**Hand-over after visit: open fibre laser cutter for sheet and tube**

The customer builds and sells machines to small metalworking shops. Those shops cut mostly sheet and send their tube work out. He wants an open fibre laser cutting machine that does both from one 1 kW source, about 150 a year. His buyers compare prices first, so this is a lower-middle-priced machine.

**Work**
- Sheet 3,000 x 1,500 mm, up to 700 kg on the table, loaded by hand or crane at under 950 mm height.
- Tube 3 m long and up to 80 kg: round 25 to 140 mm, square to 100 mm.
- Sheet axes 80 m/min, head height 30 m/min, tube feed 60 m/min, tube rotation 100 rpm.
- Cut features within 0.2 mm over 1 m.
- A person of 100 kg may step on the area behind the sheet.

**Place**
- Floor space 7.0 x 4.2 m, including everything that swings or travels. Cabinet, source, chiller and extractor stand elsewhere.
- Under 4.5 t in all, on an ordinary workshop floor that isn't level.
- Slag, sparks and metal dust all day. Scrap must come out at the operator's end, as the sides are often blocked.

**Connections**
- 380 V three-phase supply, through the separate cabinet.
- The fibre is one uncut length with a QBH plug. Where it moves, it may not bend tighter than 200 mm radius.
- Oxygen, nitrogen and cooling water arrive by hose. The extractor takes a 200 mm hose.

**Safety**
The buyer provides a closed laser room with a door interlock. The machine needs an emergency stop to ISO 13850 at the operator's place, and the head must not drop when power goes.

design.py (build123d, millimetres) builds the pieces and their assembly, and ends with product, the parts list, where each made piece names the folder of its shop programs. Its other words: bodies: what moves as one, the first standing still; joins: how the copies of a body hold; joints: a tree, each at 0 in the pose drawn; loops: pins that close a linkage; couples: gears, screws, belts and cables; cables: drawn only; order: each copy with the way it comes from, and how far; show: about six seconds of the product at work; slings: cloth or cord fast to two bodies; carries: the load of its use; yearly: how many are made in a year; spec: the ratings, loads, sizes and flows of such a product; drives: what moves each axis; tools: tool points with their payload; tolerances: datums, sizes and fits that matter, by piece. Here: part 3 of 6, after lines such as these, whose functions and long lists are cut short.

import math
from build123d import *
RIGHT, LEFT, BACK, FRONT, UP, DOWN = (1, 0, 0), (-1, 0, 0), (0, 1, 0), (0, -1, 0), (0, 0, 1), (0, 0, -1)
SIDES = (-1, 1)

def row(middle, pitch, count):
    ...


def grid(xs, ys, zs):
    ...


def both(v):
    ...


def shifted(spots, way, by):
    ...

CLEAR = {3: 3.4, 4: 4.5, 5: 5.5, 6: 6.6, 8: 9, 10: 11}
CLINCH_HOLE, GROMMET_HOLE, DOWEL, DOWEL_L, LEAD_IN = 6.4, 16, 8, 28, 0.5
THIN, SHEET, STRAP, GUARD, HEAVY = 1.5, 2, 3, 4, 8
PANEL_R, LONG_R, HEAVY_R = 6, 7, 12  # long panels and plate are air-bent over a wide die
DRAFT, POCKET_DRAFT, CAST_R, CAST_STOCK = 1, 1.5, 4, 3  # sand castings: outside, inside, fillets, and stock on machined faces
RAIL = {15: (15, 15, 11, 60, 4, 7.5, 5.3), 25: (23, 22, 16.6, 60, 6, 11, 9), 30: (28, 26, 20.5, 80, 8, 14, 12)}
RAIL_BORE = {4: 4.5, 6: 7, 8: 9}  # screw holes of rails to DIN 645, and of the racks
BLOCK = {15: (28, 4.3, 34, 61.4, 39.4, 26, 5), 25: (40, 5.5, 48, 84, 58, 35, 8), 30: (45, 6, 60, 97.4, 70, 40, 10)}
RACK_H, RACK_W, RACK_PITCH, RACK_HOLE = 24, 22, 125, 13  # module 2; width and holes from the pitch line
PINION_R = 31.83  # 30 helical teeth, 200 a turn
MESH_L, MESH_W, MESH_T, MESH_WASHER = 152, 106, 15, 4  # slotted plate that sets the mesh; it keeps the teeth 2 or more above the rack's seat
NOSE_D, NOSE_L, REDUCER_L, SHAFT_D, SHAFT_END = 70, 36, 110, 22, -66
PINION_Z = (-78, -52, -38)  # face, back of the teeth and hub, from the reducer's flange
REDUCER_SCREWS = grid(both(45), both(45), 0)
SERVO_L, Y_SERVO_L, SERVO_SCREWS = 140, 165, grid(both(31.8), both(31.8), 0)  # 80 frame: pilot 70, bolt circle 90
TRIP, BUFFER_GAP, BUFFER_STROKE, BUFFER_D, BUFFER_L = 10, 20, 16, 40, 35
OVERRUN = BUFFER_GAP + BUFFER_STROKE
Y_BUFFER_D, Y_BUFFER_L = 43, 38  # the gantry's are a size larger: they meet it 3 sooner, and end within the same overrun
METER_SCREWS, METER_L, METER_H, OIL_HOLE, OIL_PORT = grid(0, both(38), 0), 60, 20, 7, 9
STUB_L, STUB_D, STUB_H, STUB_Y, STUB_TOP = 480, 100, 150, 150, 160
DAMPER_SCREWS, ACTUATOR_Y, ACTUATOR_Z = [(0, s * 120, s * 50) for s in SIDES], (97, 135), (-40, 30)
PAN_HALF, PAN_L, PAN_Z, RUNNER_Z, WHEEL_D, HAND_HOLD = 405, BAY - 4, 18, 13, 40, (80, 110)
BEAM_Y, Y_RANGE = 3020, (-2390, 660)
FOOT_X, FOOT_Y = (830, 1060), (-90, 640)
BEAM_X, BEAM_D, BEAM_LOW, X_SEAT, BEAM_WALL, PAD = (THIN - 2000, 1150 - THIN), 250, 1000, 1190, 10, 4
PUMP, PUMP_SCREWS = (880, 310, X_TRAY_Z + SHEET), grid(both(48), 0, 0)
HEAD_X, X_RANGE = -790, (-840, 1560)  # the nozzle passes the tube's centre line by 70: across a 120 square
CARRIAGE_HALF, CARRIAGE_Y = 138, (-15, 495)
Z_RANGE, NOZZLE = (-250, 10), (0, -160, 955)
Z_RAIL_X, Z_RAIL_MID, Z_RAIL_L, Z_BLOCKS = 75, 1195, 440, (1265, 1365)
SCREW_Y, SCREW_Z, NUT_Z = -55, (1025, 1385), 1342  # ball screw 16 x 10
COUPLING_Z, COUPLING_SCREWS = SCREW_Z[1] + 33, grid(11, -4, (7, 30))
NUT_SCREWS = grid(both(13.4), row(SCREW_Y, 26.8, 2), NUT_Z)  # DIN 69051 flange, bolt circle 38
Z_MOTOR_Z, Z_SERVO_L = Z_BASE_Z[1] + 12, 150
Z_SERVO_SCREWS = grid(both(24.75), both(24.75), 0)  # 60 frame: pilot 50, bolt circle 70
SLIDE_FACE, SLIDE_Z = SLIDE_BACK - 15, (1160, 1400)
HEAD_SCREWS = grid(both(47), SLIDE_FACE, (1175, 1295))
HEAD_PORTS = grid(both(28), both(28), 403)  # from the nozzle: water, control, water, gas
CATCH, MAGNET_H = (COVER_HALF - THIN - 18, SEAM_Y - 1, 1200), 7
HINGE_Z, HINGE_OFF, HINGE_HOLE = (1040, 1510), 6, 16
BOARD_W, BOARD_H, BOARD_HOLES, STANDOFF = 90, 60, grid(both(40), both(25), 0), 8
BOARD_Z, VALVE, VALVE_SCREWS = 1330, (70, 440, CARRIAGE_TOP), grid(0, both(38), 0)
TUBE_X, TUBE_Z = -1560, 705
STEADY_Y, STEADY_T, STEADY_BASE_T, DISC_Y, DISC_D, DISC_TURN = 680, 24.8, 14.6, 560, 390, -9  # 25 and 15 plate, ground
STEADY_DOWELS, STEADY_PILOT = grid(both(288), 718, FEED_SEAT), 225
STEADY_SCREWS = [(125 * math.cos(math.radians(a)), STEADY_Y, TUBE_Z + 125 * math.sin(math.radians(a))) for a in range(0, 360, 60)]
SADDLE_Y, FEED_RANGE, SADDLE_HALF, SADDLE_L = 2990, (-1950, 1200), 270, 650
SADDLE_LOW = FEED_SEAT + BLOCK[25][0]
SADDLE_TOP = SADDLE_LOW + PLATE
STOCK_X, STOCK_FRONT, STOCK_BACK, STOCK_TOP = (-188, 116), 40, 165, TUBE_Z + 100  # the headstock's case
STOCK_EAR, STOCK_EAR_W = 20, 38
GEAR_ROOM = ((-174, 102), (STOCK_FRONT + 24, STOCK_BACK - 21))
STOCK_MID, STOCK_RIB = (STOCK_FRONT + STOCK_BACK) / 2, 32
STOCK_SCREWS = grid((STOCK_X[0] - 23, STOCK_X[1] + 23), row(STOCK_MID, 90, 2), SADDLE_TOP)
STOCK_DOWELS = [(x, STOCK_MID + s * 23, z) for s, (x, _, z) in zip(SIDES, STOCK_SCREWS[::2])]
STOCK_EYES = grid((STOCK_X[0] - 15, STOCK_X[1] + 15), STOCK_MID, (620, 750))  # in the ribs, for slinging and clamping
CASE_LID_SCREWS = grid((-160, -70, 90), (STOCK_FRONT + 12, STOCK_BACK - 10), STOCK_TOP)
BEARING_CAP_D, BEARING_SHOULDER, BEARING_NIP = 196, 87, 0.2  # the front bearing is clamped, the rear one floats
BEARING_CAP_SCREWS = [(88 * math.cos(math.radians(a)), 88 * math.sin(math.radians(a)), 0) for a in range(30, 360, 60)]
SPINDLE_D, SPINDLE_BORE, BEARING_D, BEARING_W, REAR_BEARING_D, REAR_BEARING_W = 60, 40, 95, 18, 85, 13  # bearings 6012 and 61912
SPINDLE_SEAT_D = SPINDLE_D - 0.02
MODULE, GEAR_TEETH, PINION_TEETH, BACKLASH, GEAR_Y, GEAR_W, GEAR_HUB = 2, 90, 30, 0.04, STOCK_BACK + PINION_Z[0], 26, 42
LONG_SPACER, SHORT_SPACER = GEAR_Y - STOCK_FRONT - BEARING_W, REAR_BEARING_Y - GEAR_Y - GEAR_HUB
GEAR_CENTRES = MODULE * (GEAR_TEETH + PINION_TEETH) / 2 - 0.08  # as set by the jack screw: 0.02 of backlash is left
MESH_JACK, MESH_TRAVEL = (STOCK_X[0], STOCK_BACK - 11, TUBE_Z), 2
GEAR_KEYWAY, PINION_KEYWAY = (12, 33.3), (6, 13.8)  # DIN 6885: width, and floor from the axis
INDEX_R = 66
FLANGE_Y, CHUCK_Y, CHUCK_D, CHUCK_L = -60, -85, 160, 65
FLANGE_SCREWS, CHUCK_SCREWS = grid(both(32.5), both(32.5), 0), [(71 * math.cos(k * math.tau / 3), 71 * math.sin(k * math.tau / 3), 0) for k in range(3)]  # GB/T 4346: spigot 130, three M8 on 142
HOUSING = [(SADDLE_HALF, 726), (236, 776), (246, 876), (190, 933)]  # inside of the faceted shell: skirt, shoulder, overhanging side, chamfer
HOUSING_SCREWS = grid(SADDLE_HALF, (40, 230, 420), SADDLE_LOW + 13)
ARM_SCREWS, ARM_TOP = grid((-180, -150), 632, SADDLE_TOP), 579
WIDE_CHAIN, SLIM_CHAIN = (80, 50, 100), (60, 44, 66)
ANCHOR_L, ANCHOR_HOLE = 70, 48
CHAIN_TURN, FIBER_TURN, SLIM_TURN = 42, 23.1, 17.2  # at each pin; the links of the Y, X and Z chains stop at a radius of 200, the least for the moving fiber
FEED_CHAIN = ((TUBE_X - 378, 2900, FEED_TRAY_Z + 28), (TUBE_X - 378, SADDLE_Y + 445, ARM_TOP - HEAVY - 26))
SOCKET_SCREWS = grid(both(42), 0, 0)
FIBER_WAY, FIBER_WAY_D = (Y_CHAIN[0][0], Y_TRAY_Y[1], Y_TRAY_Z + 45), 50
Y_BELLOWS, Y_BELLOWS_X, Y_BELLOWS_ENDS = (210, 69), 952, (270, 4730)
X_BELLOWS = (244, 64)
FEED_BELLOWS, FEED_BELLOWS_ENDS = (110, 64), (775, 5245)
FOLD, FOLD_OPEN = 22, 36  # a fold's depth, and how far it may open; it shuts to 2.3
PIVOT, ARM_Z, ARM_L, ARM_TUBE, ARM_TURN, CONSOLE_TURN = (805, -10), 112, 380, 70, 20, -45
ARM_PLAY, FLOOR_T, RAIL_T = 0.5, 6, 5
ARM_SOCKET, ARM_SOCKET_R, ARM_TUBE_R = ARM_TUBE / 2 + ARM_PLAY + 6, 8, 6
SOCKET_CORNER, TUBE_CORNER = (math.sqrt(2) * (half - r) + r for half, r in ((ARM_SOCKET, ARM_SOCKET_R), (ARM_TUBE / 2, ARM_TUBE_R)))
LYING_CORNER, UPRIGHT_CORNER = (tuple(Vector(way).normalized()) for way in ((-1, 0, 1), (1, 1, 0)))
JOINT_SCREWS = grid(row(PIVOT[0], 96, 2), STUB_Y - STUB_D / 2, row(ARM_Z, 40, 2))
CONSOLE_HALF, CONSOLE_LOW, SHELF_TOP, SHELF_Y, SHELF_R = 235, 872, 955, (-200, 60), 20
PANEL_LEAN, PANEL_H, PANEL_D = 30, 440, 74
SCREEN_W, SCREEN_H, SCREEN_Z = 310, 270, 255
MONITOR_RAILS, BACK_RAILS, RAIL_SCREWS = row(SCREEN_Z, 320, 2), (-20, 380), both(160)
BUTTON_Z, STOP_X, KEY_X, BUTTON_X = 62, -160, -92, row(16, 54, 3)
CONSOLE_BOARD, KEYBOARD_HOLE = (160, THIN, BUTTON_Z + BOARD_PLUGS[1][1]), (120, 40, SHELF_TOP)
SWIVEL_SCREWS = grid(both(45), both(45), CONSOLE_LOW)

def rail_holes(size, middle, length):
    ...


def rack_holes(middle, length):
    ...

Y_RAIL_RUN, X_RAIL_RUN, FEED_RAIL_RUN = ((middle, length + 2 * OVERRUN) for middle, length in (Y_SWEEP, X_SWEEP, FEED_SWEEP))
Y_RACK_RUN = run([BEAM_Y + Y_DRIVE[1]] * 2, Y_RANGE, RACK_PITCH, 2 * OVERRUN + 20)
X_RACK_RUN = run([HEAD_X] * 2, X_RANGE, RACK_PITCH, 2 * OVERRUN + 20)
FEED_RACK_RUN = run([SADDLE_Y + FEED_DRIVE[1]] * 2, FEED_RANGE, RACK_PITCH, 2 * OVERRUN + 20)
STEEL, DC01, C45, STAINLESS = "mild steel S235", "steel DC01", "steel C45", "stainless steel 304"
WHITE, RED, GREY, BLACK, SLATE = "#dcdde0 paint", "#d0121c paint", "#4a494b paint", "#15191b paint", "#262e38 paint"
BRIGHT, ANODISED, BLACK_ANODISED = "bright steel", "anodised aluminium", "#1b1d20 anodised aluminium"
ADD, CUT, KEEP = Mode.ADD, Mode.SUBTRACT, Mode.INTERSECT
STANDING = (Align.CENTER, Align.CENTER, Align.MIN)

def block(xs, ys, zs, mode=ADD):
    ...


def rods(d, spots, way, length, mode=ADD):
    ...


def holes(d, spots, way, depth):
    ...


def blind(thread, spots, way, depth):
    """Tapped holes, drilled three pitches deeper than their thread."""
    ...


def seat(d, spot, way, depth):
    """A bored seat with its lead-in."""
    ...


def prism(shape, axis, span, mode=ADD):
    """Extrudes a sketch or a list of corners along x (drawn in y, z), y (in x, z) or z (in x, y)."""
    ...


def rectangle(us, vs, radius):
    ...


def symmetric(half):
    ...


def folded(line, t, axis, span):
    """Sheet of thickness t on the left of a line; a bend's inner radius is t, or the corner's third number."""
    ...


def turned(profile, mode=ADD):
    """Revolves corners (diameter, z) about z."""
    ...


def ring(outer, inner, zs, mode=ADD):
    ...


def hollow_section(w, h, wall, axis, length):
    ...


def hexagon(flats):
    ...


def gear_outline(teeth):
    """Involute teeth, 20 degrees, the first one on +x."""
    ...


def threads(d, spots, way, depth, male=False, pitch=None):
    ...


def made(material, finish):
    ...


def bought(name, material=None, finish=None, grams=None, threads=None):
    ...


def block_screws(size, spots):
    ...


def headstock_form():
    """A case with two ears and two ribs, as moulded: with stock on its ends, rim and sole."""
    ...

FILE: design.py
@made("cast iron", BLACK)
def make_headstock():
    """Both bearing seats are bored in line from the front; the gears run in grease, shut in by saddle and lid."""
    with BuildPart() as part:
        add(headstock_form())
        face, wall = STOCK_FRONT + BEARING_NIP, 40
        block(both(SADDLE_HALF), (face, STOCK_BACK), (SADDLE_TOP, STOCK_TOP), KEEP)
        prism(rectangle(*GEAR_ROOM, 12), "z", (SADDLE_TOP, STOCK_TOP), CUT)
        holes(CLEAR[10], STOCK_SCREWS, UP, STOCK_EAR)
        for x, y, z in STOCK_SCREWS:  # flats for the heads, milled in from the flange's corners
            u, v = math.copysign(1, x), math.copysign(1, y - STOCK_MID)
            prism(rectangle((x - 19 * u, x + 40 * u), (z + STOCK_EAR, z + STOCK_EAR + 30), 10), "y", (y - 12 * v, y + 30 * v), CUT)
        holes(DOWEL, STOCK_DOWELS, UP, STOCK_EAR + CAST_STOCK)
        holes(CLEAR[8], shifted(STOCK_EYES, FRONT, 10), BACK, 20)
        blind(5, CASE_LID_SCREWS, DOWN, 10)
        holes(BEARING_SHOULDER, [(0, face, TUBE_Z)], BACK, wall)
        seat(BEARING_D, (0, face, TUBE_Z), BACK, BEARING_W - BEARING_NIP)
        blind(5, [(x, face, TUBE_Z + z) for x, z, _ in BEARING_CAP_SCREWS], BACK, 10)
        seat(REAR_BEARING_D, (0, STOCK_BACK, TUBE_Z), FRONT, wall)
        with BuildSketch(Plane.XZ.offset(-STOCK_BACK)):  # the reducer's nose slides into mesh here, ahead of the jack screw
            with Locations((-GEAR_CENTRES, TUBE_Z)):
                SlotCenterToCenter(MESH_TRAVEL, NOSE_D)
        extrude(amount=wall, mode=CUT)
        holes(8, [MESH_JACK], RIGHT, wall)
        blind(6, [(x - GEAR_CENTRES, STOCK_BACK, TUBE_Z + z) for x, z, _ in REDUCER_SCREWS], FRONT, 13)
        holes(12, [(0, STOCK_BACK, TUBE_Z + INDEX_R)], FRONT, wall)
    return part.part


@made(STEEL, "blackened steel")
def make_bearing_cap():
    with BuildPart() as part:
        ring(BEARING_CAP_D, BEARING_SHOULDER, (0, GUARD))
        holes(CLEAR[5], BEARING_CAP_SCREWS, UP, GUARD)
    return part.part


@made(STEEL, BLACK)
def make_gear_case_lid():
    with BuildPart() as part:
        prism(rectangle((STOCK_X[0] + 5, STOCK_X[1] - 5), (STOCK_FRONT + 1, STOCK_BACK - 1), 5), "z", (STOCK_TOP, STOCK_TOP + STRAP))
        holes(CLEAR[6], CASE_LID_SCREWS, UP, STRAP)
    return part.part


def spindle_profile(stock=0):
    """Stock is left on the seat of bearings and gear for grinding."""
    d, end, face = SPINDLE_SEAT_D, STOCK_BACK, FLANGE_Y
    return [(SPINDLE_BORE, face - 4), (d - 1, face - 4), (d, face - 3.5), (d, face), (109, face), (110, face + 0.5), (110, face + 17.5), (109, face + 18), (70, face + 18),
            (70, STOCK_FRONT), (d + stock, STOCK_FRONT), (d + stock, end - 2), (57, end - 2), (57, end + 2), (d, end + 2), (d, end + 16.5), (d - 3, end + 18), (SPINDLE_BORE, end + 18)]


@made(C45, "blackened steel")
def make_spindle():
    with BuildPart() as part:
        turned(spindle_profile())
        holes(CLEAR[8], shifted(FLANGE_SCREWS, UP, FLANGE_Y), UP, 18)
        with BuildSketch(Plane.YZ.offset(SPINDLE_D / 2 - 5)):  # keyway DIN 6885, 12 wide
            with Locations((0, GEAR_Y + GEAR_HUB / 2)):
                SlotOverall(36, 12, rotation=90)
        extrude(amount=6, mode=CUT)
    return part.part


def chuck_plate_profile():
    t = FLANGE_Y - CHUCK_Y
    return [(SPINDLE_D, -4), (129, -4), (129.97, -3.5), (129.97, 0), (CHUCK_D - 1, 0), (CHUCK_D, 0.5), (CHUCK_D, t - 0.5), (CHUCK_D - 1, t), (SPINDLE_D + 1, t), (SPINDLE_D, t - 0.5)]


@made(C45, "blackened steel")
def make_chuck_plate():
    with BuildPart() as part:
        t = FLANGE_Y - CHUCK_Y
        turned(chuck_plate_profile())
        holes(CLEAR[8], CHUCK_SCREWS, UP, t)
        blind(8, shifted(FLANGE_SCREWS, UP, t), DOWN, 15)
    return part.part


def spacer_profile(length):
    bore, c = SPINDLE_D + 0.2, LEAD_IN
    return [(bore, c), (bore + 2 * c, 0), (70 - 2 * c, 0), (70, c), (70, length - c), (70 - 2 * c, length), (bore + 2 * c, length), (bore, length - c)]


@made(STEEL, "blackened steel")
def make_long_spacer():
    with BuildPart() as part:
        turned(spacer_profile(LONG_SPACER))
    return part.part


@made(STEEL, "blackened steel")
def make_short_spacer():
    with BuildPart() as part:
        turned(spacer_profile(SHORT_SPACER))
    return part.part


def gear_blank():
    tip = MODULE * (GEAR_TEETH + 2)
    return [(SPINDLE_D, 0.5), (SPINDLE_D + 1, 0), (tip, 0), (tip, GEAR_W), (84, GEAR_W), (84, GEAR_HUB - 0.5), (83, GEAR_HUB), (SPINDLE_D + 1, GEAR_HUB), (SPINDLE_D, GEAR_HUB - 0.5)]


@made(C45, "blackened steel")
def make_spindle_gear():
    with BuildPart() as part:
        prism(gear_outline(GEAR_TEETH), "z", (0, GEAR_W))
        turned([(0, GEAR_W), *gear_blank()[4:7], (0, GEAR_HUB)])
        seat(SPINDLE_D, (0, 0, 0), UP, GEAR_HUB)
        seat(SPINDLE_D, (0, 0, GEAR_HUB), DOWN, GEAR_HUB)
        block((0, GEAR_KEYWAY[1]), both(GEAR_KEYWAY[0] / 2), (0, GEAR_HUB), CUT)
        holes(6, [(0, -INDEX_R, GEAR_W)], DOWN, GEAR_W)  # the screw here is the index mark
    return part.part


def pinion_blank():
    face, back, hub = PINION_Z
    tip = MODULE * (PINION_TEETH + 2)
    return [(SHAFT_D, SHAFT_END - 1), (34, SHAFT_END - 1), (34, face), (tip, face), (tip, back), (46, back), (46, hub - 0.5), (45, hub), (SHAFT_D + 1, hub), (SHAFT_D, hub - 0.5)]


def pinion_hub():
    face, back, hub = PINION_Z
    turned([(0, back), *pinion_blank()[5:8], (0, hub)])
    seat(SHAFT_D, (0, 0, hub), DOWN, hub - face)
    holes(34, [(0, 0, face)], UP, SHAFT_END - 1 - face)
    block((0, PINION_KEYWAY[1]), both(PINION_KEYWAY[0] / 2), (face, hub), CUT)


@made(C45, "blackened steel")
def make_spindle_pinion():
    with BuildPart() as part:
        prism(gear_outline(PINION_TEETH), "z", PINION_Z[:2])
        pinion_hub()
    return part.part


@made(STEEL, "zinc steel")
def make_shaft_washer():
    with BuildPart() as part:
        ring(32, CLEAR[8], (0, STRAP))
    return part.part


@made(DC01, "#55524f paint")
def make_chuck_housing():
    with BuildPart() as part:
        folded(symmetric([(-x, z) for x, z in [(SADDLE_HALF, SADDLE_LOW + 2), *HOUSING]]), SHEET, "y", (0, SADDLE_L))
        for s in SIDES:
            holes(CLEAR[6], [(s * x, y, z) for x, y, z in HOUSING_SCREWS], (s, 0, 0), SHEET)
        prism([(440, SADDLE_LOW), (470, 598), (SADDLE_L, 598), (SADDLE_L, SADDLE_LOW)], "x", (-SADDLE_HALF - SHEET, 0), CUT)
    return part.part


def housing_wall():
    prism(symmetric([(SADDLE_HALF, SADDLE_TOP + 0.5), *[(x, z, r) for (x, z), r in zip(HOUSING, (4, 3, 4, 4))]]), "y", (0, SHEET))


@made(DC01, "#55524f paint")
def make_housing_front():
    with BuildPart() as part:
        housing_wall()
        holes(210, [(0, 0, TUBE_Z)], BACK, SHEET)
        block(both(105), (0, SHEET), (SADDLE_TOP, TUBE_Z), CUT)
    return part.part


@made(DC01, "#55524f paint")
def make_housing_back():
    with BuildPart() as part:
        housing_wall()
        with BuildSketch(Plane.XZ):  # vents for the motors
            with Locations(*[(x, z) for x in row(0, 120, 3) for z in row(820, 16, 5)]):
                SlotOverall(90, 6)
        extrude(amount=-SHEET, mode=CUT)
    return part.part


@made(STEEL, "#55524f paint")
def make_chain_arm():
    with BuildPart() as part:
        x, y = FEED_CHAIN[1][0] - TUBE_X, FEED_CHAIN[1][1] - SADDLE_Y
        folded([(y + 28, ARM_TOP - HEAVY), (598, ARM_TOP - HEAVY, HEAVY_R), (608, SADDLE_TOP, HEAVY_R), (645, SADDLE_TOP)], HEAVY, "x", (-195, -135))
        folded([(-135, ARM_TOP), (x - 70, ARM_TOP, HEAVY_R), (x - 70, ARM_TOP - 70)], HEAVY, "y", (y + 28, 585))
        holes(CLEAR[6], ARM_SCREWS, UP, HEAVY)
        holes(5, grid(row(x, WIDE_CHAIN[2] - 32, 2), y + ANCHOR_HOLE, ARM_TOP), DOWN, HEAVY)
    return part.part


# ---------------------------------------------------------------- console

@made(STEEL, WHITE)
def make_arm_tube():
    with BuildPart() as part:
        hollow_section(ARM_TUBE, ARM_TUBE, 4, "y", ARM_L - 120)
    return part.part


@made(STEEL, WHITE)
def make_arm_post():
    with BuildPart() as part:
        hollow_section(ARM_TUBE, ARM_TUBE, 4, "z", CONSOLE_LOW - ARM_Z - 150)
    return part.part


def shelf_plan(back, inset):
    half, front, radius = CONSOLE_HALF - inset, SHELF_Y[0] + inset, SHELF_R + THIN
    return [(-half, back), (-half, front, radius), (half, front, radius), (half, back)]


@made(STEEL, GREY)
def make_console_floor():
    with BuildPart() as part:
        prism(shelf_plan(94, THIN), "z", (CONSOLE_LOW, CONSOLE_LOW + FLOOR_T))
        holes(5, SWIVEL_SCREWS, UP, FLOOR_T)
        holes(36, [(0, 0, CONSOLE_LOW)], UP, FLOOR_T)
    return part.part


@made(STEEL, GREY)
def make_board_plate():
    with BuildPart() as part:
        prism(rectangle(both(BOARD_W / 2 + 3), both(BOARD_H / 2 + 3), 4), "z", (0, FLOOR_T))
        holes(3, BOARD_HOLES, UP, FLOOR_T)
    return part.part


@made(DC01, GREY)
def make_keyboard_shelf():
    with BuildPart() as part:
        prism(shelf_plan(SHELF_Y[1], 0), "z", (SHELF_TOP - THIN, SHELF_TOP))
        holes(GROMMET_HOLE, [KEYBOARD_HOLE], DOWN, THIN)
    return part.part


@made(DC01, GREY)
def make_shelf_band():
    with BuildPart() as part:
        folded(symmetric([(-CONSOLE_HALF, SHELF_Y[1]), (-CONSOLE_HALF, SHELF_Y[0], SHELF_R)]), THIN, "z", (CONSOLE_LOW, SHELF_TOP - THIN))
    return part.part


@made(DC01, GREY)
def make_console_face():
    """Drawn upright from the shelf's rear edge, as are the ends and back."""
    with BuildPart() as part:
        folded([(PANEL_D, PANEL_H), (0, PANEL_H), (0, 0)], THIN, "x", both(CONSOLE_HALF - THIN))
        prism(rectangle(both(SCREEN_W / 2), row(SCREEN_Z, SCREEN_H, 2), 3), "y", (0, THIN), CUT)
        holes(22.5, grid([STOP_X, KEY_X, *BUTTON_X], 0, BUTTON_Z), BACK, THIN)  # IEC 60947-5-1, size 22
    return part.part


@made(DC01, RED)
def make_console_end():
    with BuildPart() as part:
        drop, lean, back = SHELF_TOP - CONSOLE_LOW, math.radians(PANEL_LEAN), PANEL_D + THIN
        heel = (drop * math.sin(lean), -drop * math.cos(lean))
        prism([(0, 0), heel, (back, heel[1] + (back - heel[0]) * math.tan(lean)), (back, PANEL_H, 3), (0, PANEL_H, 3)], "x", both(THIN / 2))
    return part.part


@made(STEEL, GREY)
def make_console_rail():
    with BuildPart() as part:
        block(both(CONSOLE_HALF - THIN), (0, RAIL_T), both(10))
        holes(4, grid(RAIL_SCREWS, 0, 0), BACK, RAIL_T)
    return part.part


@made(DC01, GREY)
def make_console_back():
    with BuildPart() as part:
        block(both(CONSOLE_HALF - THIN - 0.5), (PANEL_D, PANEL_D + THIN), (-48, PANEL_H - 2))
        holes(CLEAR[4], grid(RAIL_SCREWS, PANEL_D, BACK_RAILS), BACK, THIN)
        with BuildSketch(Plane.XZ.offset(-PANEL_D)):
            with Locations(*[(x, z) for x in both(60) for z in row(310, 16, 4)]):
                SlotOverall(90, 6)
        extrude(amount=-THIN, mode=CUT)
    return part.part


# ---------------------------------------------------------------- bought guides and drives

def rail_bar(size, length, play, mode=ADD):
    width, h, waist = RAIL[size][:3]
    w, n = width / 2 + play, waist / 2 + play
    prism(symmetric([(w, 0), (w, 0.45 * h), (n, 0.58 * h), (n, 0.68 * h), (w, 0.8 * h), (w, h + play)]), "x", both(length / 2), mode)


def profile_rail(size, length):
    _, h, _, _, screw, head, sink = RAIL[size]
    rail_bar(size, length, 0)
    with Locations(*grid(rail_holes(size, 0, length), 0, h)):
        CounterBoreHole(RAIL_BORE[screw] / 2, head / 2, sink, h)


def rail_block(size):
    top, gap, w, length, steel, _, deep = BLOCK[size]
    block(both(steel / 2), both(w / 2), (gap, top))
    block(both(length / 2 - 0.5), both(w / 2 - 0.7), (gap, top - 1.5))  # end caps and seals
    rail_bar(size, length, 0.05, CUT)
    holes(RAIL[size][4], block_screws(size, [(0, 0, top)]), DOWN, deep)


def guide(size, length):
    return f"profile rail and carriage {size}, standard, {length} long"


def block_threads(size):
    return threads(RAIL[size][4], block_screws(size, [(0, 0, BLOCK[size][0])]), DOWN, BLOCK[size][6])


@bought(guide(30, Y_RAIL_RUN[1]), "bearing steel", "ground steel", 17200)
def make_y_rail():
    with BuildPart() as part:
        profile_rail(30, Y_RAIL_RUN[1])
    return part.part


@bought(guide(30, Y_RAIL_RUN[1]), "bearing steel", "ground steel", 880, block_threads(30))
def make_y_block():
    with BuildPart() as part:
        rail_block(30)
    return part.part


@bought(guide(25, X_RAIL_RUN[1]), "bearing steel", "ground steel", 8800)
def make_x_rail():
    with BuildPart() as part:
        profile_rail(25, X_RAIL_RUN[1])
    return part.part


@bought(guide(25, X_RAIL_RUN[1]), "bearing steel", "ground steel", 510, block_threads(25))
def make_x_block():
    with BuildPart() as part:
        rail_block(25)
    return part.part


@bought(guide(25, FEED_RAIL_RUN[1]), "bearing steel", "ground steel", 12400)
def make_feed_rail():
    with BuildPart() as part:
        profile_rail(25, FEED_RAIL_RUN[1])
    return part.part


@bought(guide(25, FEED_RAIL_RUN[1]), "bearing steel", "ground steel", 510, block_threads(25))
def make_feed_block():
    with BuildPart() as part:
        rail_block(25)
    return part.part


@bought(guide(15, Z_RAIL_L), "bearing steel", "ground steel", 640)
def make_z_rail():
    with BuildPart() as part:
        profile_rail(15, Z_RAIL_L)
    return part.part


@bought(guide(15, Z_RAIL_L), "bearing steel", "ground steel", 180, block_threads(15))
def make_z_block():
    with BuildPart() as part:
        rail_block(15)
        rods(5, [(0, 0, BLOCK[15][0] - 6)], RIGHT, BLOCK[15][3] / 2 + 5)  # grease nipple, reached through the door
    return part.part

def rack_bar(length):
    """The pitch line lies on y = 0."""
    block(both(length / 2), (-RACK_W, 0), (0, RACK_H))
    with Locations(*grid(rack_holes(0, length), -RACK_HOLE, RACK_H)):
        CounterBoreHole(RAIL_BORE[6] / 2, 5.5, 7, RACK_H)


RACK_SET = "rack and pinion set, helical, module 2, 30 teeth, hardened and ground"
REDUCER = "planetary reducer 90, 7 to 1, 3 arcmin, 140 N m"
SERVO = "AC servo motor 80 frame, 750 W, 220 V, 2.4 N m, 3000 rpm, 23 bit encoder"
Y_SERVO = "AC servo motor 80 frame, 1000 W, 220 V, 3.18 N m, 3000 rpm, 23 bit encoder"
Z_SERVO = "AC servo motor 60 frame, 400 W, 220 V, 1.27 N m, 3000 rpm, 23 bit encoder, 24 V brake"
BALL_SCREW = "ball screw and nut 16 x 10, thread 360 long, 10.8 kN"
HEAD = "fiber laser cutting head 1.5 kW, QBH, motorised focus, capacitive height sensor 24 V"
STEADY = "manual four-roller tube chuck, 20 to 160, on its bearing"
HINGE = "torque hinge 50 x 50, 1.5 N m"
WALL_JOINT = "support arm wall joint with friction brake"
SWIVEL = "support arm swivel coupling with friction brake"


@bought(RACK_SET, "steel", BRIGHT, 13000)
def make_y_rack():
    with BuildPart() as part:
        rack_bar(Y_RACK_RUN[1])
    return part.part


@bought(RACK_SET, "steel", BRIGHT, 10000)
def make_x_rack():
    with BuildPart() as part:
        rack_bar(X_RACK_RUN[1])
    return part.part


@bought(RACK_SET, "steel", BRIGHT, 13000)
def make_feed_rack():
    with BuildPart() as part:
        rack_bar(FEED_RACK_RUN[1])
    return part.part


@bought(RACK_SET, "steel", BRIGHT, 660)
def make_rack_pinion():
    with BuildPart() as part:
        rods(2 * PINION_R - 0.1, [(0, 0, PINION_Z[0])], UP, PINION_Z[1] - PINION_Z[0])
        pinion_hub()
    return part.part


@bought(REDUCER, "steel", BLACK_ANODISED, 2500, threads(6, shifted(SERVO_SCREWS, UP, REDUCER_L), DOWN, 14))
def make_reducer_housing():
    with BuildPart() as part:
        rods(NOSE_D - 0.04, [(0, 0, 0)], DOWN, NOSE_L)
        chamfer(part.edges().sort_by(Axis.Z)[0], 1)
        prism(rectangle(both(52), both(52), 6), "z", (0, 10))
        rods(82, [(0, 0, 10)], UP, 62)
        prism(rectangle(both(40), both(40), 8), "z", (72, REDUCER_L))
        turned([(0, -NOSE_L), (30.08, -NOSE_L), (30.08, 9.95), (64, 9.95), (64, 40.05), (14, 40.05), (14, 59.95), (40.08, 59.95), (40.08, 104.05), (28, 104.05), (28, 106.5), (70.04, 106.5), (70.04, REDUCER_L), (0, REDUCER_L)], CUT)
        holes(CLEAR[6], REDUCER_SCREWS, UP, 10)
        holes(6, shifted(SERVO_SCREWS, UP, REDUCER_L), DOWN, 14)
    return part.part


@bought(REDUCER, "steel", BRIGHT, 900, threads(8, [(0, 0, SHAFT_END)], UP, 19))
def make_reducer_output():
    with BuildPart() as part:
        turned([(0, SHAFT_END), (SHAFT_D - 1, SHAFT_END), (SHAFT_D - 0.02, SHAFT_END + 0.5), (SHAFT_D - 0.02, PINION_Z[2]), (30, PINION_Z[2]), (30, 10), (62, 10), (62, 40), (0, 40)])
        block((0, 13.5), both(PINION_KEYWAY[0] / 2), (SHAFT_END + 3, PINION_Z[2] - 3))  # its key, DIN 6885
        holes(8, [(0, 0, SHAFT_END)], UP, 19)
    return part.part


@bought(REDUCER, "steel", BRIGHT, 300)
def make_reducer_input():
    with BuildPart() as part:
        turned([(0, 40.5), (12, 40.5), (12, 60), (40, 60), (40, 104), (19, 104), (19, 75), (0, 75)])
        block((0, 12.3), both(3), (75, 104), CUT)
    return part.part


def servo_housing(side, length, pilot, shaft, screws, hole):
    prism(rectangle(both(side / 2), both(side / 2), 3), "z", (0, length))
    with Locations(*[(1.12 * x, 1.12 * y, 8) for x, y, _ in screws]):
        Box(side / 4, side / 4, length, align=STANDING, mode=CUT)
    rods(pilot - 0.03, [(0, 0, 0)], DOWN, 3)
    holes(hole, screws, UP, 8)
    rods(18, grid(side / 2, 0, (length - 45, length - 15)), RIGHT, 18)  # keyed power and encoder plugs
    turned([(0, -3), (shaft + 0.08, -3), (shaft + 0.08, 19.95), (side / 2 + 1, 19.95), (side / 2 + 1, 85.05), (12.08, 85.05), (12.08, length - 10), (0, length - 10)], CUT)


def servo_rotor(side, length, shaft, reach):
    turned([(0, -reach), (shaft - 1, -reach), (shaft, 0.5 - reach), (shaft, 20), (side / 2, 20), (side / 2, 85), (12, 85), (12, length - 12), (0, length - 12)])


@bought(SERVO, "aluminium", "black paint", 2100)
def make_servo_stator():
    with BuildPart() as part:
        servo_housing(80, SERVO_L, 70, 19, SERVO_SCREWS, CLEAR[6])
    return part.part


@bought(SERVO, "steel", BRIGHT, 800)
def make_servo_rotor():
    with BuildPart() as part:
        servo_rotor(80, SERVO_L, 19, 35)
        block((0, 12), both(3), (-32, -8))  # its key
    return part.part


@bought(Y_SERVO, "aluminium", "black paint", 2600)
def make_y_servo_stator():
    with BuildPart() as part:
        servo_housing(80, Y_SERVO_L, 70, 19, SERVO_SCREWS, CLEAR[6])
    return part.part


@bought(Y_SERVO, "steel", BRIGHT, 950)
def make_y_servo_rotor():
    with BuildPart() as part:
        servo_rotor(80, Y_SERVO_L, 19, 35)
        block((0, 12), both(3), (-32, -8))  # its key
    return part.part


@bought(Z_SERVO, "aluminium", "black paint", 1400)
def make_z_servo_stator():
    with BuildPart() as part:
        servo_housing(60, Z_SERVO_L, 50, 14, Z_SERVO_SCREWS, CLEAR[5])
    return part.part


@bought(Z_SERVO, "steel", BRIGHT, 400)
def make_z_servo_rotor():
    with BuildPart() as part:
        servo_rotor(60, Z_SERVO_L, 14, 30)
    return part.part


@bought("disc coupling 32 x 38 with clamp hubs, bores 10 and 14, 6 N m", "aluminium", ANODISED, 70, threads(4, shifted(COUPLING_SCREWS, BACK, 4.5), BACK, 9))
def make_coupling():
    with BuildPart() as part:
        turned([(10, 0), (32, 0), (32, 15), (27, 15), (27, 22), (32, 22), (32, 38), (14, 38), (14, 20), (10, 20)])
        for zs in ((0, 15), (22, 38)):
            block((0, 16), both(0.5), zs, CUT)
        holes(7.5, COUPLING_SCREWS, FRONT, 12)
        holes(CLEAR[4], COUPLING_SCREWS, BACK, 4)
        holes(4, COUPLING_SCREWS, BACK, 20)
    return part.part


@bought(BALL_SCREW, "bearing steel", BRIGHT, 560, threads(12, [(0, 0, SCREW_Z[1] + 16)], UP, 14, True))
def make_ball_screw():
    with BuildPart() as part:
        low, high = SCREW_Z
        turned([(0, low - 11), (9, low - 11), (10.01, low - 10.5), (10.01, low), (14, low), (16, low + 1), (16, high), (12, high), (12, high + 30), (10, high + 30), (10, high + 46.5), (9, high + 47), (0, high + 47)])
    return part.part


@bought(BALL_SCREW, "bearing steel", "grey steel", 241)
def make_ball_nut():
    with BuildPart() as part:
        turned([(16.1, -47), (27, -47), (27.97, -46), (27.97, 0), (48, 0), (48, 10), (16.1, 10)])
        block(both(24), both(20), (-47, 10), KEEP)
        block((22, 30.5), both(3), (2, 8))
        rods(5, [(27.5, 0, 8)], UP, 6.5)  # angled grease nipple, reached through the door with the head lowered
        holes(CLEAR[5], [(x, y - SCREW_Y, 0) for x, y, _ in NUT_SCREWS], UP, 10)
    return part.part


def inner_ring(bore, outer, width):
    a, b = bore + 0.3 * (outer - bore), bore + 0.8 * (outer - bore)
    turned([(bore, 0), (a, 0), (a, 0.3 * width), (b, 0.3 * width), (b, 0.7 * width), (a, 0.7 * width), (a, width), (bore, width)])


def outer_ring(bore, outer, width):
    a, b = bore + 0.68 * (outer - bore), bore + 0.8 * (outer - bore) + 0.06
    turned([(outer, 0), (a, 0), (a, 0.3 * width - 0.02), (b, 0.3 * width - 0.02), (b, 0.7 * width + 0.02), (a, 0.7 * width + 0.02), (a, width), (outer, width)])


@bought("angular contact bearing pair 7001 DF, 12 x 28 x 16", "bearing steel", BRIGHT, 18)
def make_thrust_inner_ring():
    with BuildPart() as part:
        inner_ring(12, 28, 16)
    return part.part


@bought("angular contact bearing pair 7001 DF, 12 x 28 x 16", "bearing steel", BRIGHT, 24)
def make_thrust_outer_ring():
    with BuildPart() as part:
        outer_ring(12, 28, 16)
    return part.part


@bought("sealed ball bearing 6000-2RS, 10 x 26 x 8", "bearing steel", BRIGHT, 8)
def make_tail_inner_ring():
    with BuildPart() as part:
        inner_ring(10, 26, 8)
    return part.part


@bought("sealed ball bearing 6000-2RS, 10 x 26 x 8", "bearing steel", BRIGHT, 11)
def make_tail_outer_ring():
    with BuildPart() as part:
        outer_ring(10, 26, 8)
    return part.part


@bought("sealed ball bearing 6012-2RS, 60 x 95 x 18", "bearing steel", BRIGHT, 190)
def make_spindle_inner_ring():
    with BuildPart() as part:
        inner_ring(SPINDLE_D, BEARING_D, BEARING_W)
    return part.part


@bought("sealed ball bearing 6012-2RS, 60 x 95 x 18", "bearing steel", BRIGHT, 230)
def make_spindle_outer_ring():
    with BuildPart() as part:
        outer_ring(SPINDLE_D, BEARING_D, BEARING_W)
    return part.part


@bought("sealed ball bearing 61912-2RS, 60 x 85 x 13", "bearing steel", BRIGHT, 90)
def make_rear_inner_ring():
    with BuildPart() as part:
        inner_ring(SPINDLE_D, REAR_BEARING_D, REAR_BEARING_W)
    return part.part


@bought("sealed ball bearing 61912-2RS, 60 x 85 x 13", "bearing steel", BRIGHT, 110)
def make_rear_outer_ring():
    with BuildPart() as part:
        outer_ring(SPINDLE_D, REAR_BEARING_D, REAR_BEARING_W)
    return part.part


def slotted_nut(thread, nose, outer, height):
    turned([(thread, 0), (nose, 0), (outer, 3), (outer, height), (thread, height)])
    with PolarLocations(outer / 2, 4):
        Box(4, outer / 10 + 1, height, align=STANDING, mode=CUT)


@bought("self-locking bearing nut GUK 1, M12 x 1", "steel", "blackened steel", 12, threads(12, [(0, 0, 0)], UP, 7.6))
def make_screw_lock_nut():
    with BuildPart() as part:
        slotted_nut(12, 16.5, 21, 7.6)
    return part.part


@bought("self-locking bearing nut GUK 12, M60 x 2", "steel", "blackened steel", 160, threads(SPINDLE_D, [(0, 0, 0)], UP, 13.3, pitch=2))
def make_spindle_lock_nut():
    with BuildPart() as part:
        slotted_nut(SPINDLE_D, 70, 80, 13.3)
    return part.part


@bought("parallel key DIN 6885 A 12 x 8 x 36", "steel", BRIGHT, 25)
def make_gear_key():
    with BuildPart() as part:
        with BuildSketch():
            SlotOverall(36, 12)
        extrude(amount=8)
    return part.part


@bought("core plug DIN 443, 60", "steel", "zinc steel", 60)
def make_spindle_plug():
    """Keeps the tube's sparks and fume out of the hollow spindle."""
    with BuildPart() as part:
        turned([(0, 0), (SPINDLE_D - 3, 0), (SPINDLE_D + 0.08, 2), (SPINDLE_D + 0.08, 12), (SPINDLE_D - 4, 12), (SPINDLE_D - 4, 2), (0, 2)])
    return part.part


@bought("self-centring four-jaw chuck K12-160", "steel", BRIGHT, 9000, threads(8, CHUCK_SCREWS, UP, 18))
def make_lathe_chuck():
    with BuildPart() as part:
        turned([(45, 4.2), (130, 4.2), (130, 0), (CHUCK_D, 0), (CHUCK_D, CHUCK_L - 2), (CHUCK_D - 4, CHUCK_L), (45, CHUCK_L)])
        holes(8, CHUCK_SCREWS, UP, 18)
        with Locations((0, 0, CHUCK_L)):
            for length, height in ((68, 10), (46, 20), (24, 30)):  # stepped jaws, set for a 40 tube
                with PolarLocations(20 + length / 2, 4, 45):
                    Box(length, 18, height, align=STANDING)
        for s in SIDES:  # sockets for the key
            block((s * 68, s * 81), both(5), (30, 40), CUT)
    return part.part


@bought(STEADY, "steel", BLACK, 6000, threads(8, [(x, z - TUBE_Z, 0) for x, _, z in STEADY_SCREWS], UP, 18))
def make_steady_bearing():
    with BuildPart() as part:
        turned([(215, -5), (STEADY_PILOT - 2, -5), (STEADY_PILOT - 0.05, -4), (STEADY_PILOT - 0.05, 0), (270, 0), (270, 40), (215, 40), (215, 28), (230, 28), (230, 12), (215, 12)])
        holes(8, [(x, z - TUBE_Z, 0) for x, _, z in STEADY_SCREWS], UP, 18)
    return part.part


DISC_FACE, ROLLER_R, ROLLER_Z, ROLLER_L = STEADY_Y - DISC_Y, 35, (92, 151), 110  # one pair of rollers opens inside the disc, the other over the gibs
SLIDER, FORK, JAW_STROKE = (52, 172), (52, 66), 60  # from the axis, as set for a 40 tube; opened for 160, the sliders pass under the Z cover
GIBS = [Rot(0, 0, 90 * k) * Pos(0, y, DISC_FACE) for k in range(4) for y in both(28)]
ADJUSTERS = [Rot(0, 0, 90 * k) * Pos(100, 100, DISC_FACE) for k in range(2)]
GIB_HOLES, ADJUSTER_HOLES = grid((106, 172), 0, 0), grid(both(18), both(18), 0)
DISC_SCREWS = [tuple((place * Pos(*spot)).position) for places, spots in ((GIBS, GIB_HOLES), (ADJUSTERS, ADJUSTER_HOLES)) for place in places for spot in spots]


@bought(STEADY, "steel", SLATE, 36000, threads(5, DISC_SCREWS, DOWN, 12))
def make_steady_disc():
    with BuildPart() as part:
        turned([(170, 2), (214.9, 2), (214.9, 12.05), (229.9, 12.05), (229.9, 27.95), (214.9, 27.95), (214.9, 43), (300, 43), (300, 80), (DISC_D, 80), (DISC_D, DISC_FACE - 2), (DISC_D - 4, DISC_FACE), (170, DISC_FACE)])
        opened = both(FORK[1] + JAW_STROKE + 1)
        block(opened, both(ROLLER_L / 2 + 9), row(ROLLER_Z[0], 31, 2), CUT)  # room for the inner forks
        block(opened, both(19), (ROLLER_Z[0], DISC_FACE), CUT)
        for k, z in enumerate(ROLLER_Z * 2):  # sliders and roller forks, set for a 40 tube
            with Locations(Rot(0, 0, 90 * k)):
                block(SLIDER, both(19), (DISC_FACE, DISC_FACE + 14))
                block(FORK, both(19), (DISC_FACE, z))
                block(FORK, both(ROLLER_L / 2 + 8), row(z, 28, 2))
                for s in SIDES:
                    block((ROLLER_R - 11, FORK[1]), (s * ROLLER_L / 2, s * (ROLLER_L / 2 + 8)), row(z, 28, 2))
                rods(14, grid((110, 160), 0, DISC_FACE + 14), UP, 5)
                rods(12, [(ROLLER_R, -ROLLER_L / 2, z)], BACK, ROLLER_L)
        holes(5, DISC_SCREWS, DOWN, 12)
    return part.part


@bought(STEADY, "steel", "grey steel", 560)
def make_steady_roller():
    with BuildPart() as part:
        rods(29, [(0, 0.1 - ROLLER_L / 2, 0)], BACK, ROLLER_L - 0.2)
        chamfer(part.edges().filter_by(GeomType.CIRCLE), 1)
        holes(12.05, [(0, -ROLLER_L / 2, 0)], BACK, ROLLER_L)
    return part.part


@bought(STEADY, "brass", "brass", 190)
def make_steady_gib():
    with BuildPart() as part:
        block((92, 186), both(8), (0, 16))
        holes(CLEAR[5], GIB_HOLES, UP, 16)
        holes(10, shifted(GIB_HOLES, UP, 10), UP, 6)
    return part.part


@bought(STEADY, "steel", "grey steel", 450)
def make_steady_adjuster():
    with BuildPart() as part:
        turned([(0, 0), (72, 0), (72, 12), (68, 14), (30, 14), (30, 18), (0, 18)])
        block(both(7), both(7), (18, 30))
        holes(CLEAR[5], ADJUSTER_HOLES, UP, 14)
        holes(10, shifted(ADJUSTER_HOLES, UP, 10), UP, 4)
    return part.part


@bought(HEAD, "aluminium", BLACK_ANODISED, 3300)
def make_cutting_head():
    with BuildPart() as part:
        z0, back = NOZZLE[2], SLIDE_FACE - NOZZLE[1]
        turned([(0, 26), (40, 26), (40, 38), (46, 40), (46, 56), (62, 58), (62, 125), (0, 125)])  # lock ring and sensor body
        prism(rectangle(both(38), (-40, back - 8), 4), "z", (125, 385))
        block(both(55), (back - 8, back), (210, 350))
        turned([(0, 385), (36, 385), (36, 400), (44, 400), (44, 430), (20, 434), (20, 475), (0, 475)])  # QBH socket and plug
        rods(12, HEAD_PORTS, DOWN, 18)
        for z in (135, 165, 195):  # drawers of the windows and the focus lens
            block(both(30), (-43, -40), (z, z + 24))
        holes(CLEAR[5], [(x, back, z - z0) for x, _, z in HEAD_SCREWS], FRONT, 8)
        turned([(0, 26), (8, 26), (30, 100), (30, 380), (0, 380)], CUT)
    return part.part


@bought(HEAD, "ceramic", "white plastic", 20)
def make_ceramic_ring():
    with BuildPart() as part:
        ring(28, 8, (14, 26))
    return part.part


@bought(HEAD, "copper", "copper", 25)
def make_nozzle():
    with BuildPart() as part:
        turned([(1.5, 0), (5, 0), (26, 9), (26, 14), (8, 14)])
    return part.part


@bought(HEAD, "glass", "clear", 12)
def make_lens():
    with BuildPart() as part:
        turned([(0, 0), (30, 0), (30, 5), (0, 5)])
    return part.part


# ---------------------------------------------------------------- bought fittings and electrics

@bought("bolt-down machine levelling foot M20 x 120, steel base 90 x 190, 2000 kg", "steel", "blackened steel", 1300, threads(20, [(0, 0, 30)], UP, 100, True))
def make_jack_foot():
    with BuildPart() as part:
        turned([(0, 0), (80, 0), (80, 6), (40, 14), (20, 14), (20, 128), (16, 130), (0, 130)])
        prism(rectangle(both(45), both(95), 20), "z", (0, 6))
        holes(14, grid(0, both(75), 0), UP, 6)  # for the site's M12 floor anchors
        prism(hexagon(24), "z", (14, 28))
        prism(hexagon(13), "z", (130, 142))
    return part.part


@bought("ball transfer unit 25 with M8 stud, 160 kg", "steel", "chrome", 190, threads(8, [(0, 0, 0)], DOWN, 14, True))
def make_ball_transfer():
    with BuildPart() as part:
        turned([(0, -14), (8, -14), (8, 0), (46, 0), (46, 11), (38, 17), (0, 19)])
        with Locations((0, 0, 14.5)):
            Sphere(12.5)
    return part.part


@bought("steel roller 40 on a ball bearing, M8 stud, 60 kg", "steel", "zinc steel", 150, threads(8, [(0, 0, 0)], DOWN, 12, True))
def make_pan_wheel():
    with BuildPart() as part:
        turned([(0, -12), (8, -12), (8, 0), (18, 0), (18, 2), (WHEEL_D, 2), (WHEEL_D, 18), (18, 18), (18, 24), (0, 24)])
    return part.part


def crash_buffer(d, length):
    turned([(0, -16), (8, -16), (8, 0), (30, 0), (d, 12), (d, length - 12), (26, length), (0, length)])


@bought("elastomer crash buffer 40 x 35 with M8 stud, stroke 16, 130 J", "rubber", "black rubber", 40, threads(8, [(0, 0, 0)], DOWN, 16, True))
def make_buffer():
    """Stops the carriage, or the saddle with its tube, from full speed."""
    with BuildPart() as part:
        crash_buffer(BUFFER_D, BUFFER_L)
    return part.part


@bought("elastomer crash buffer 43 x 38 with M8 stud, stroke 18, 165 J", "rubber", "black rubber", 50, threads(8, [(0, 0, 0)], DOWN, 16, True))
def make_y_buffer():
    """Two stop the gantry from full speed."""
    with BuildPart() as part:
        crash_buffer(Y_BUFFER_D, Y_BUFFER_L)
    return part.part


@bought("polyurethane buffer ring 36 x 18 x 18, self-adhesive", "rubber", "black rubber", 15)
def make_z_buffer():
    with BuildPart() as part:
        ring(36, 18, (0, 18))
    return part.part


@bought("inductive proximity switch M12, 24 V, PNP, 4 mm", "brass", "chrome", 40, threads(12, [(0, 0, 0)], UP, 72, True))
def make_proximity_switch():
    with BuildPart() as part:
        turned([(0, 0), (12, 0), (12, 72), (9, 72), (9, 80), (0, 80)])
    return part.part


def bellows(width, height, length, folds):
    """Pleated cover along y, with a lip at each end."""
    step = (length - 2) / (2 * folds)
    pleats = [(1 + k * step, FOLD * (k % 2), FOLD * (k % 2) + 1.2) for k in range(2 * folds + 1)]
    arch = lambda y, inset: [(x, y, z) for x, z in symmetric([(width / 2 - inset, 4), (width / 2 - inset, height - inset)])]
    sections = [(0, 0, 6), (0.8, 0, 6), *pleats, (length - 0.8, 0, 6), (length, 0, 6)]
    loft([Face(Wire.make_polygon(arch(y, outer) + arch(y, inner)[::-1])) for y, outer, inner in sections], ruled=True, clean=False)


Y_GAP = (BEAM_Y + FOOT_Y[0] - SHEET, BEAM_Y + FOOT_Y[1] + SHEET)
X_GAP = row(HEAD_X, 2 * (CARRIAGE_HALF + SHEET), 2)
FEED_GAP = (SADDLE_Y - SHEET, SADDLE_Y + SADDLE_L + SHEET)


def bellows_pair(section, ends, gap, travel):
    """Width, height, length as drawn and folds of both covers of an axis: each reaches to the far buffer."""
    lengths = (gap[0] - ends[0], ends[1] - gap[1])
    return [(*section, length, math.ceil((length + abs(stroke) + OVERRUN) / FOLD_OPEN)) for length, stroke in zip(lengths, travel[::-1])]


def way_cover(width, height, length, folds):
    return f"way bellows {width} x {height}, {folds} folds {FOLD} deep, opens to {folds * FOLD_OPEN}, fire-resistant"


Y_COVERS = bellows_pair(Y_BELLOWS, Y_BELLOWS_ENDS, Y_GAP, Y_RANGE)
X_COVERS = bellows_pair(X_BELLOWS, BEAM_X, X_GAP, X_RANGE)
FEED_COVERS = bellows_pair(FEED_BELLOWS, FEED_BELLOWS_ENDS, FEED_GAP, FEED_RANGE)


@bought(way_cover(*Y_COVERS[0]), "fabric", "#24282e fabric", 1800)
def make_gantry_bellows_front():
    with BuildPart() as part:
        bellows(*Y_COVERS[0])
    return part.part


@bought(way_cover(*Y_COVERS[1]), "fabric", "#24282e fabric", 1800)
def make_gantry_bellows_rear():
    with BuildPart() as part:
        bellows(*Y_COVERS[1])
    return part.part


@bought(way_cover(*X_COVERS[0]), "fabric", "#15181b fabric", 1400)
def make_carriage_bellows_left():
    with BuildPart() as part:
        bellows(*X_COVERS[0])
    return part.part


@bought(way_cover(*X_COVERS[1]), "fabric", "#15181b fabric", 1400)
def make_carriage_bellows_right():
    with BuildPart() as part:
        bellows(*X_COVERS[1])
    return part.part


@bought(way_cover(*FEED_COVERS[0]), "fabric", "#1b2024 fabric", 1200)
def make_saddle_bellows_front():
    with BuildPart() as part:
        bellows(*FEED_COVERS[0])
    return part.part


@bought(way_cover(*FEED_COVERS[1]), "fabric", "#1b2024 fabric", 1200)
def make_saddle_bellows_rear():
    with BuildPart() as part:
        bellows(*FEED_COVERS[1])
    return part.part


@bought("way bellows 110 x 64, 9 folds, fire-resistant", "fabric", "#1b2024 fabric", 90)
def make_tip_bellows():
    with BuildPart() as part:
        bellows(*FEED_BELLOWS, 220, 9)
    return part.part


def chain_cheeks(size, xs, inner, pins):
    _, h, w = size
    for s in SIDES:
        span = (s * (w / 2 - 9), s * (w / 2 - 4.5)) if inner else (s * (w / 2 - 4.2), s * w / 2)
        block(xs, span, both(h / 2))
        rods(h, grid(pins, span[0], 0), (0, s, 0), abs(span[1] - span[0]))
        rods(14 if inner else 14.6, grid(pins, s * w / 2, 0), (0, -s, 0), 4.5, ADD if inner else CUT)


def chain_link(size, inner, stop=None):
    pitch, h, w = size
    chain_cheeks(size, (0, pitch), inner, (0, pitch))
    for s in SIDES:
        block((14.5, pitch - 14.5), both(w / 2 - 4.5 * inner), (s * (h / 2 - 3), s * h / 2))
    if stop:  # tongues inside the bend meet at this angle
        gap = h / 2 * math.tan(math.radians(stop / 2))
        block((gap, pitch - gap), both(w / 2 - 12), (h / 2 - 3, h / 2))


def chain_anchor(size):
    _, h, w = size
    chain_cheeks(size, (0, ANCHOR_L), True, [0])
    block((22, ANCHOR_L), both(w / 2 - 4.5), (-h / 2 - 1, 3 - h / 2))
    holes(CLEAR[5], grid(ANCHOR_HOLE, both(w / 2 - 16), 0), DOWN, h)


WIDE, TIGHT, SLIM = "energy chain 44 x 82, pitch 80, radius 200", "energy chain 44 x 82, pitch 80, radius 110", "energy chain 38 x 48, pitch 60, radius 200"


@bought(WIDE, "PA6-GF30", "#23282e plastic", 120)
def make_wide_inner_link():
    with BuildPart() as part:
        chain_link(WIDE_CHAIN, True, FIBER_TURN)
    return part.part


@bought(WIDE, "PA6-GF30", "#23282e plastic", 120)
def make_wide_outer_link():
    with BuildPart() as part:
        chain_link(WIDE_CHAIN, False, FIBER_TURN)
    return part.part


@bought(WIDE, "PA6-GF30", "#23282e plastic", 90)
def make_wide_end_link():
    with BuildPart() as part:
        chain_anchor(WIDE_CHAIN)
    return part.part


@bought(TIGHT, "PA6-GF30", "#23282e plastic", 120)
def make_tight_inner_link():
    with BuildPart() as part:
        chain_link(WIDE_CHAIN, True)
    return part.part


@bought(TIGHT, "PA6-GF30", "#23282e plastic", 120)
def make_tight_outer_link():
    with BuildPart() as part:
        chain_link(WIDE_CHAIN, False)
    return part.part


@bought(TIGHT, "PA6-GF30", "#23282e plastic", 90)
def make_tight_end_link():
    with BuildPart() as part:
        chain_anchor(WIDE_CHAIN)
    return part.part


@bought(SLIM, "PA6-GF30", "#2a323c plastic", 60)
def make_slim_inner_link():
    with BuildPart() as part:
        chain_link(SLIM_CHAIN, True, SLIM_TURN)
    return part.part


@bought(SLIM, "PA6-GF30", "#2a323c plastic", 60)
def make_slim_outer_link():
    with BuildPart() as part:
        chain_link(SLIM_CHAIN, False, SLIM_TURN)
    return part.part


@bought(SLIM, "PA6-GF30", "#2a323c plastic", 60)
def make_slim_end_link():
    with BuildPart() as part:
        chain_anchor(SLIM_CHAIN)
    return part.part


@bought("modular heavy-duty panel socket 400 V 16 A, keyed, three modules", "aluminium", "grey paint", 260, threads(5, SOCKET_SCREWS, UP, 8))
def make_base_socket():
    with BuildPart() as part:
        prism(rectangle(both(50), both(25), 4), "z", (0, 8))
        prism(rectangle(both(30), both(18), 3), "z", (-14, 28))
        prism(rectangle(both(27), both(15), 2), "z", (14, 28), CUT)
        holes(5, SOCKET_SCREWS, UP, 8)
    return part.part


@bought("bulkhead hose union M12 x 1, 40 bar", "brass", "brass", 35, threads(12, [(0, 0, 0)], DOWN, 14, True))
def make_hose_union():
    with BuildPart() as part:
        turned([(0, -24), (9, -24), (9, -14), (12, -14), (12, 14), (9, 14), (9, 24), (0, 24)])
        prism(hexagon(17), "z", (0, 6))
        holes(5, [(0, 0, -24)], UP, 48)
    return part.part


@bought("split rubber grommet for a 50 hole in 2 sheet, bore 9", "rubber", "black rubber", 18)
def make_fiber_grommet():
    with BuildPart() as part:
        d = FIBER_WAY_D
        turned([(9.2, 3), (d + 8, 3), (d + 8, 0), (d, 0), (d, -SHEET), (d + 1.6, -SHEET), (d - 0.4, -SHEET - 3), (9.2, -SHEET - 3)])
    return part.part


@bought("motorised extraction damper 190 x 110, 24 V 5 W", "galvanised steel", "zinc steel", 1300)
def make_zone_damper():
    with BuildPart() as part:
        block((0, 2), both(132), both(70))
        block((2, 60), both(97), both(57))
        block((0, 60), both(95), both(55), CUT)
        block((29, 31), both(96), both(53))
        block((8, 56), ACTUATOR_Y, ACTUATOR_Z)
        holes(CLEAR[5], DAMPER_SCREWS, RIGHT, 2)
    return part.part


def footed_box(screws, xs, ys, height):
    block(xs, ys, (0, height))
    block(*[(min(*span, *(s[k] - 8 for s in screws)), max(*span, *(s[k] + 8 for s in screws))) for k, span in enumerate((xs, ys))], (0, 4))
    holes(CLEAR[5], screws, UP, 4)


@bought("timed lubrication pump 0.5 l, 24 V 20 W", "aluminium", "grey plastic", 1200)
def make_oil_pump():
    with BuildPart() as part:
        footed_box(PUMP_SCREWS, both(38), both(38), 110)
    return part.part


@bought("oil metering block, up to six outlets", "brass", "brass", 180)
def make_metering_block():
    with BuildPart() as part:
        footed_box(METER_SCREWS, both(9), both(METER_L / 2), METER_H)
    return part.part


@bought("sensor and actuator box, 4 x M12, 24 V 4 A", "PBT-GF30", "black plastic", 200)
def make_junction_box():
    with BuildPart() as part:
        footed_box(PUMP_SCREWS, both(38), both(28), 30)
    return part.part


@bought("cutting gas block with oxygen and nitrogen solenoids, check valves, proportional valve and pressure switch, 24 V 8 W, 25 bar", "aluminium", ANODISED, 900)
def make_gas_valve():
    with BuildPart() as part:
        footed_box(VALVE_SCREWS, both(25), both(30), 80)
    return part.part


@bought("LED signal tower 50, 24 V 5 W", "PC", "white plastic", 300, threads(22, [(0, 0, 0)], DOWN, 16, True, 1))
def make_signal_tower():
    with BuildPart() as part:
        turned([(0, -16), (22, -16), (22, 0), (52, 0), (52, 8), (20, 14), (20, 40), (40, 46), (40, 64), (16, 72), (16, 152), (46, 158), (46, 215), (0, 215)])
    return part.part


def tower_tier():
    turned([(0, 0), (46, 0), (46, 46), (42, 49), (0, 49)])


@bought("LED signal tower 50, 24 V 5 W", "PC", "#6cc030 plastic", 50)
def make_green_tier():
    with BuildPart() as part:
        tower_tier()
    return part.part


@bought("LED signal tower 50, 24 V 5 W", "PC", "#f0c030 plastic", 50)
def make_amber_tier():
    with BuildPart() as part:
        tower_tier()
    return part.part


@bought("LED signal tower 50, 24 V 5 W", "PC", "#d8202a plastic", 50)
def make_red_tier():
    with BuildPart() as part:
        tower_tier()
    return part.part


def hinge_leaf(side):
    block((HINGE_OFF - 4, HINGE_OFF), (side * 6, side * 25), both(25))
    holes(CLEAR[5], grid(0, side * HINGE_HOLE, both(15)), RIGHT, HINGE_OFF)
    for zs in ((-25, -10), (10, 25)) if side > 0 else (both(9.9),):
        rods(11, [(0, 0, zs[0])], UP, zs[1] - zs[0])
        block((HINGE_OFF - 4, HINGE_OFF - 1), (0, side * 7), zs)
    rods(5 if side > 0 else 5.06, [(0, 0, -10)], UP, 20, ADD if side > 0 else CUT)


@bought(HINGE, "zinc", "black paint", 45)
def make_fixed_leaf():
    with BuildPart() as part:
        hinge_leaf(1)
    return part.part


@bought(HINGE, "zinc", "black paint", 40)
def make_door_leaf():
    with BuildPart() as part:
        hinge_leaf(-1)
    return part.part


@bought("neodymium pot magnet 25 x 7, counterbored for M4, 140 N", "neodymium magnet", "chrome", 24)
def make_door_magnet():
    with BuildPart() as part:
        turned([(4.5, 0), (25, 0), (25, MAGNET_H), (8, MAGNET_H), (8, 3.5), (4.5, 3.5)])  # three times the 39 N of the door at 1 g
    return part.part


@bought("crimp ring terminal M5, 6 mm2", "copper", "zinc steel", 4)
def make_earth_lug():
    with BuildPart() as part:
        ring(10, 5.3, (0, 1))
        block((4, 10), both(3), (0, 1))
        block((8, 16), both(3.5), (0, 7))
    return part.part


@bought("large washer ISO 7093 for M6, 18 x 1.6", "steel", "zinc steel", 3)
def make_tie_washer():
    with BuildPart() as part:
        ring(18, 6.4, (0, 1.6))
    return part.part


@bought("thick washer DIN 7349 for M8, 21 x 4", "steel", "zinc steel", 9)
def make_mesh_washer():
    with BuildPart() as part:
        ring(21, 8.4, (0, MESH_WASHER))
    return part.part


@bought(WALL_JOINT, "aluminium", GREY, 900)
def make_wall_bracket():
    with BuildPart() as part:
        y = STUB_Y - STUB_D / 2 - PIVOT[1]
        block(both(60), (y - 10, y), both(36))
        for s in SIDES:
            block(both(30), (0, y), (s * 26, s * 36))
            rods(60, [(0, 0, s * 26)], (0, 0, s), 10)
            rods(44, [(0, 0, s * 26)], (0, 0, -s), 6)
        holes(34, [(0, 0, 0)], UP, 36)
        holes(CLEAR[8], [(x - PIVOT[0], y, z - ARM_Z) for x, _, z in JOINT_SCREWS], FRONT, 10)
    return part.part


def arm_socket(axis, outside, inside):
    prism(rectangle(both(ARM_SOCKET), both(ARM_SOCKET), ARM_SOCKET_R), axis, outside)
    prism(rectangle(both(ARM_TUBE / 2 + ARM_PLAY), both(ARM_TUBE / 2 + ARM_PLAY), 5), axis, inside, CUT)


def corner_hole(middle, corner):
    holes(8, [middle], corner, SOCKET_CORNER + 1)


def corner_thread(middle, corner):
    return threads(8, shifted([middle], corner, SOCKET_CORNER), tuple(-v for v in corner), 7)


@bought(WALL_JOINT, "aluminium", WHITE, 800, corner_thread((0, -90, 0), LYING_CORNER))
def make_wall_knuckle():
    with BuildPart() as part:
        rods(68, [(0, 0, -25.95)], UP, 51.9)
        block(both(28), (-55, 0), both(25.95))
        arm_socket("y", (-110, -50), (-110, -60))
        holes(44.1, [(0, 0, -30)], UP, 60)
        holes(32, [(0, 0, 0)], FRONT, 62)
        corner_hole((0, -90, 0), LYING_CORNER)
    return part.part


@bought("support arm elbow 90 degrees", "aluminium", WHITE, 1100, corner_thread((0, 90, 0), LYING_CORNER) + corner_thread((0, 0, 90), UPRIGHT_CORNER))
def make_arm_elbow():
    with BuildPart() as part:
        h = ARM_SOCKET
        prism([(70, -h), (70, h), (h, h, 18), (h, 70), (-h, 70), (-h, -h, 92)], "x", both(h))
        fillet([e for e in part.edges() if abs(e.center().X) > h - 1 and max(e.center().Y, e.center().Z) < 69], 8)
        arm_socket("y", (70, 110), (60, 110))
        arm_socket("z", (70, 110), (60, 110))
        prism([(70, -22), (70, 22), (22, 22, 37), (22, 70), (-22, 70), (-22, -22, 73)], "x", both(22), CUT)
        corner_hole((0, 90, 0), LYING_CORNER)
        corner_hole((0, 0, 90), UPRIGHT_CORNER)
    return part.part
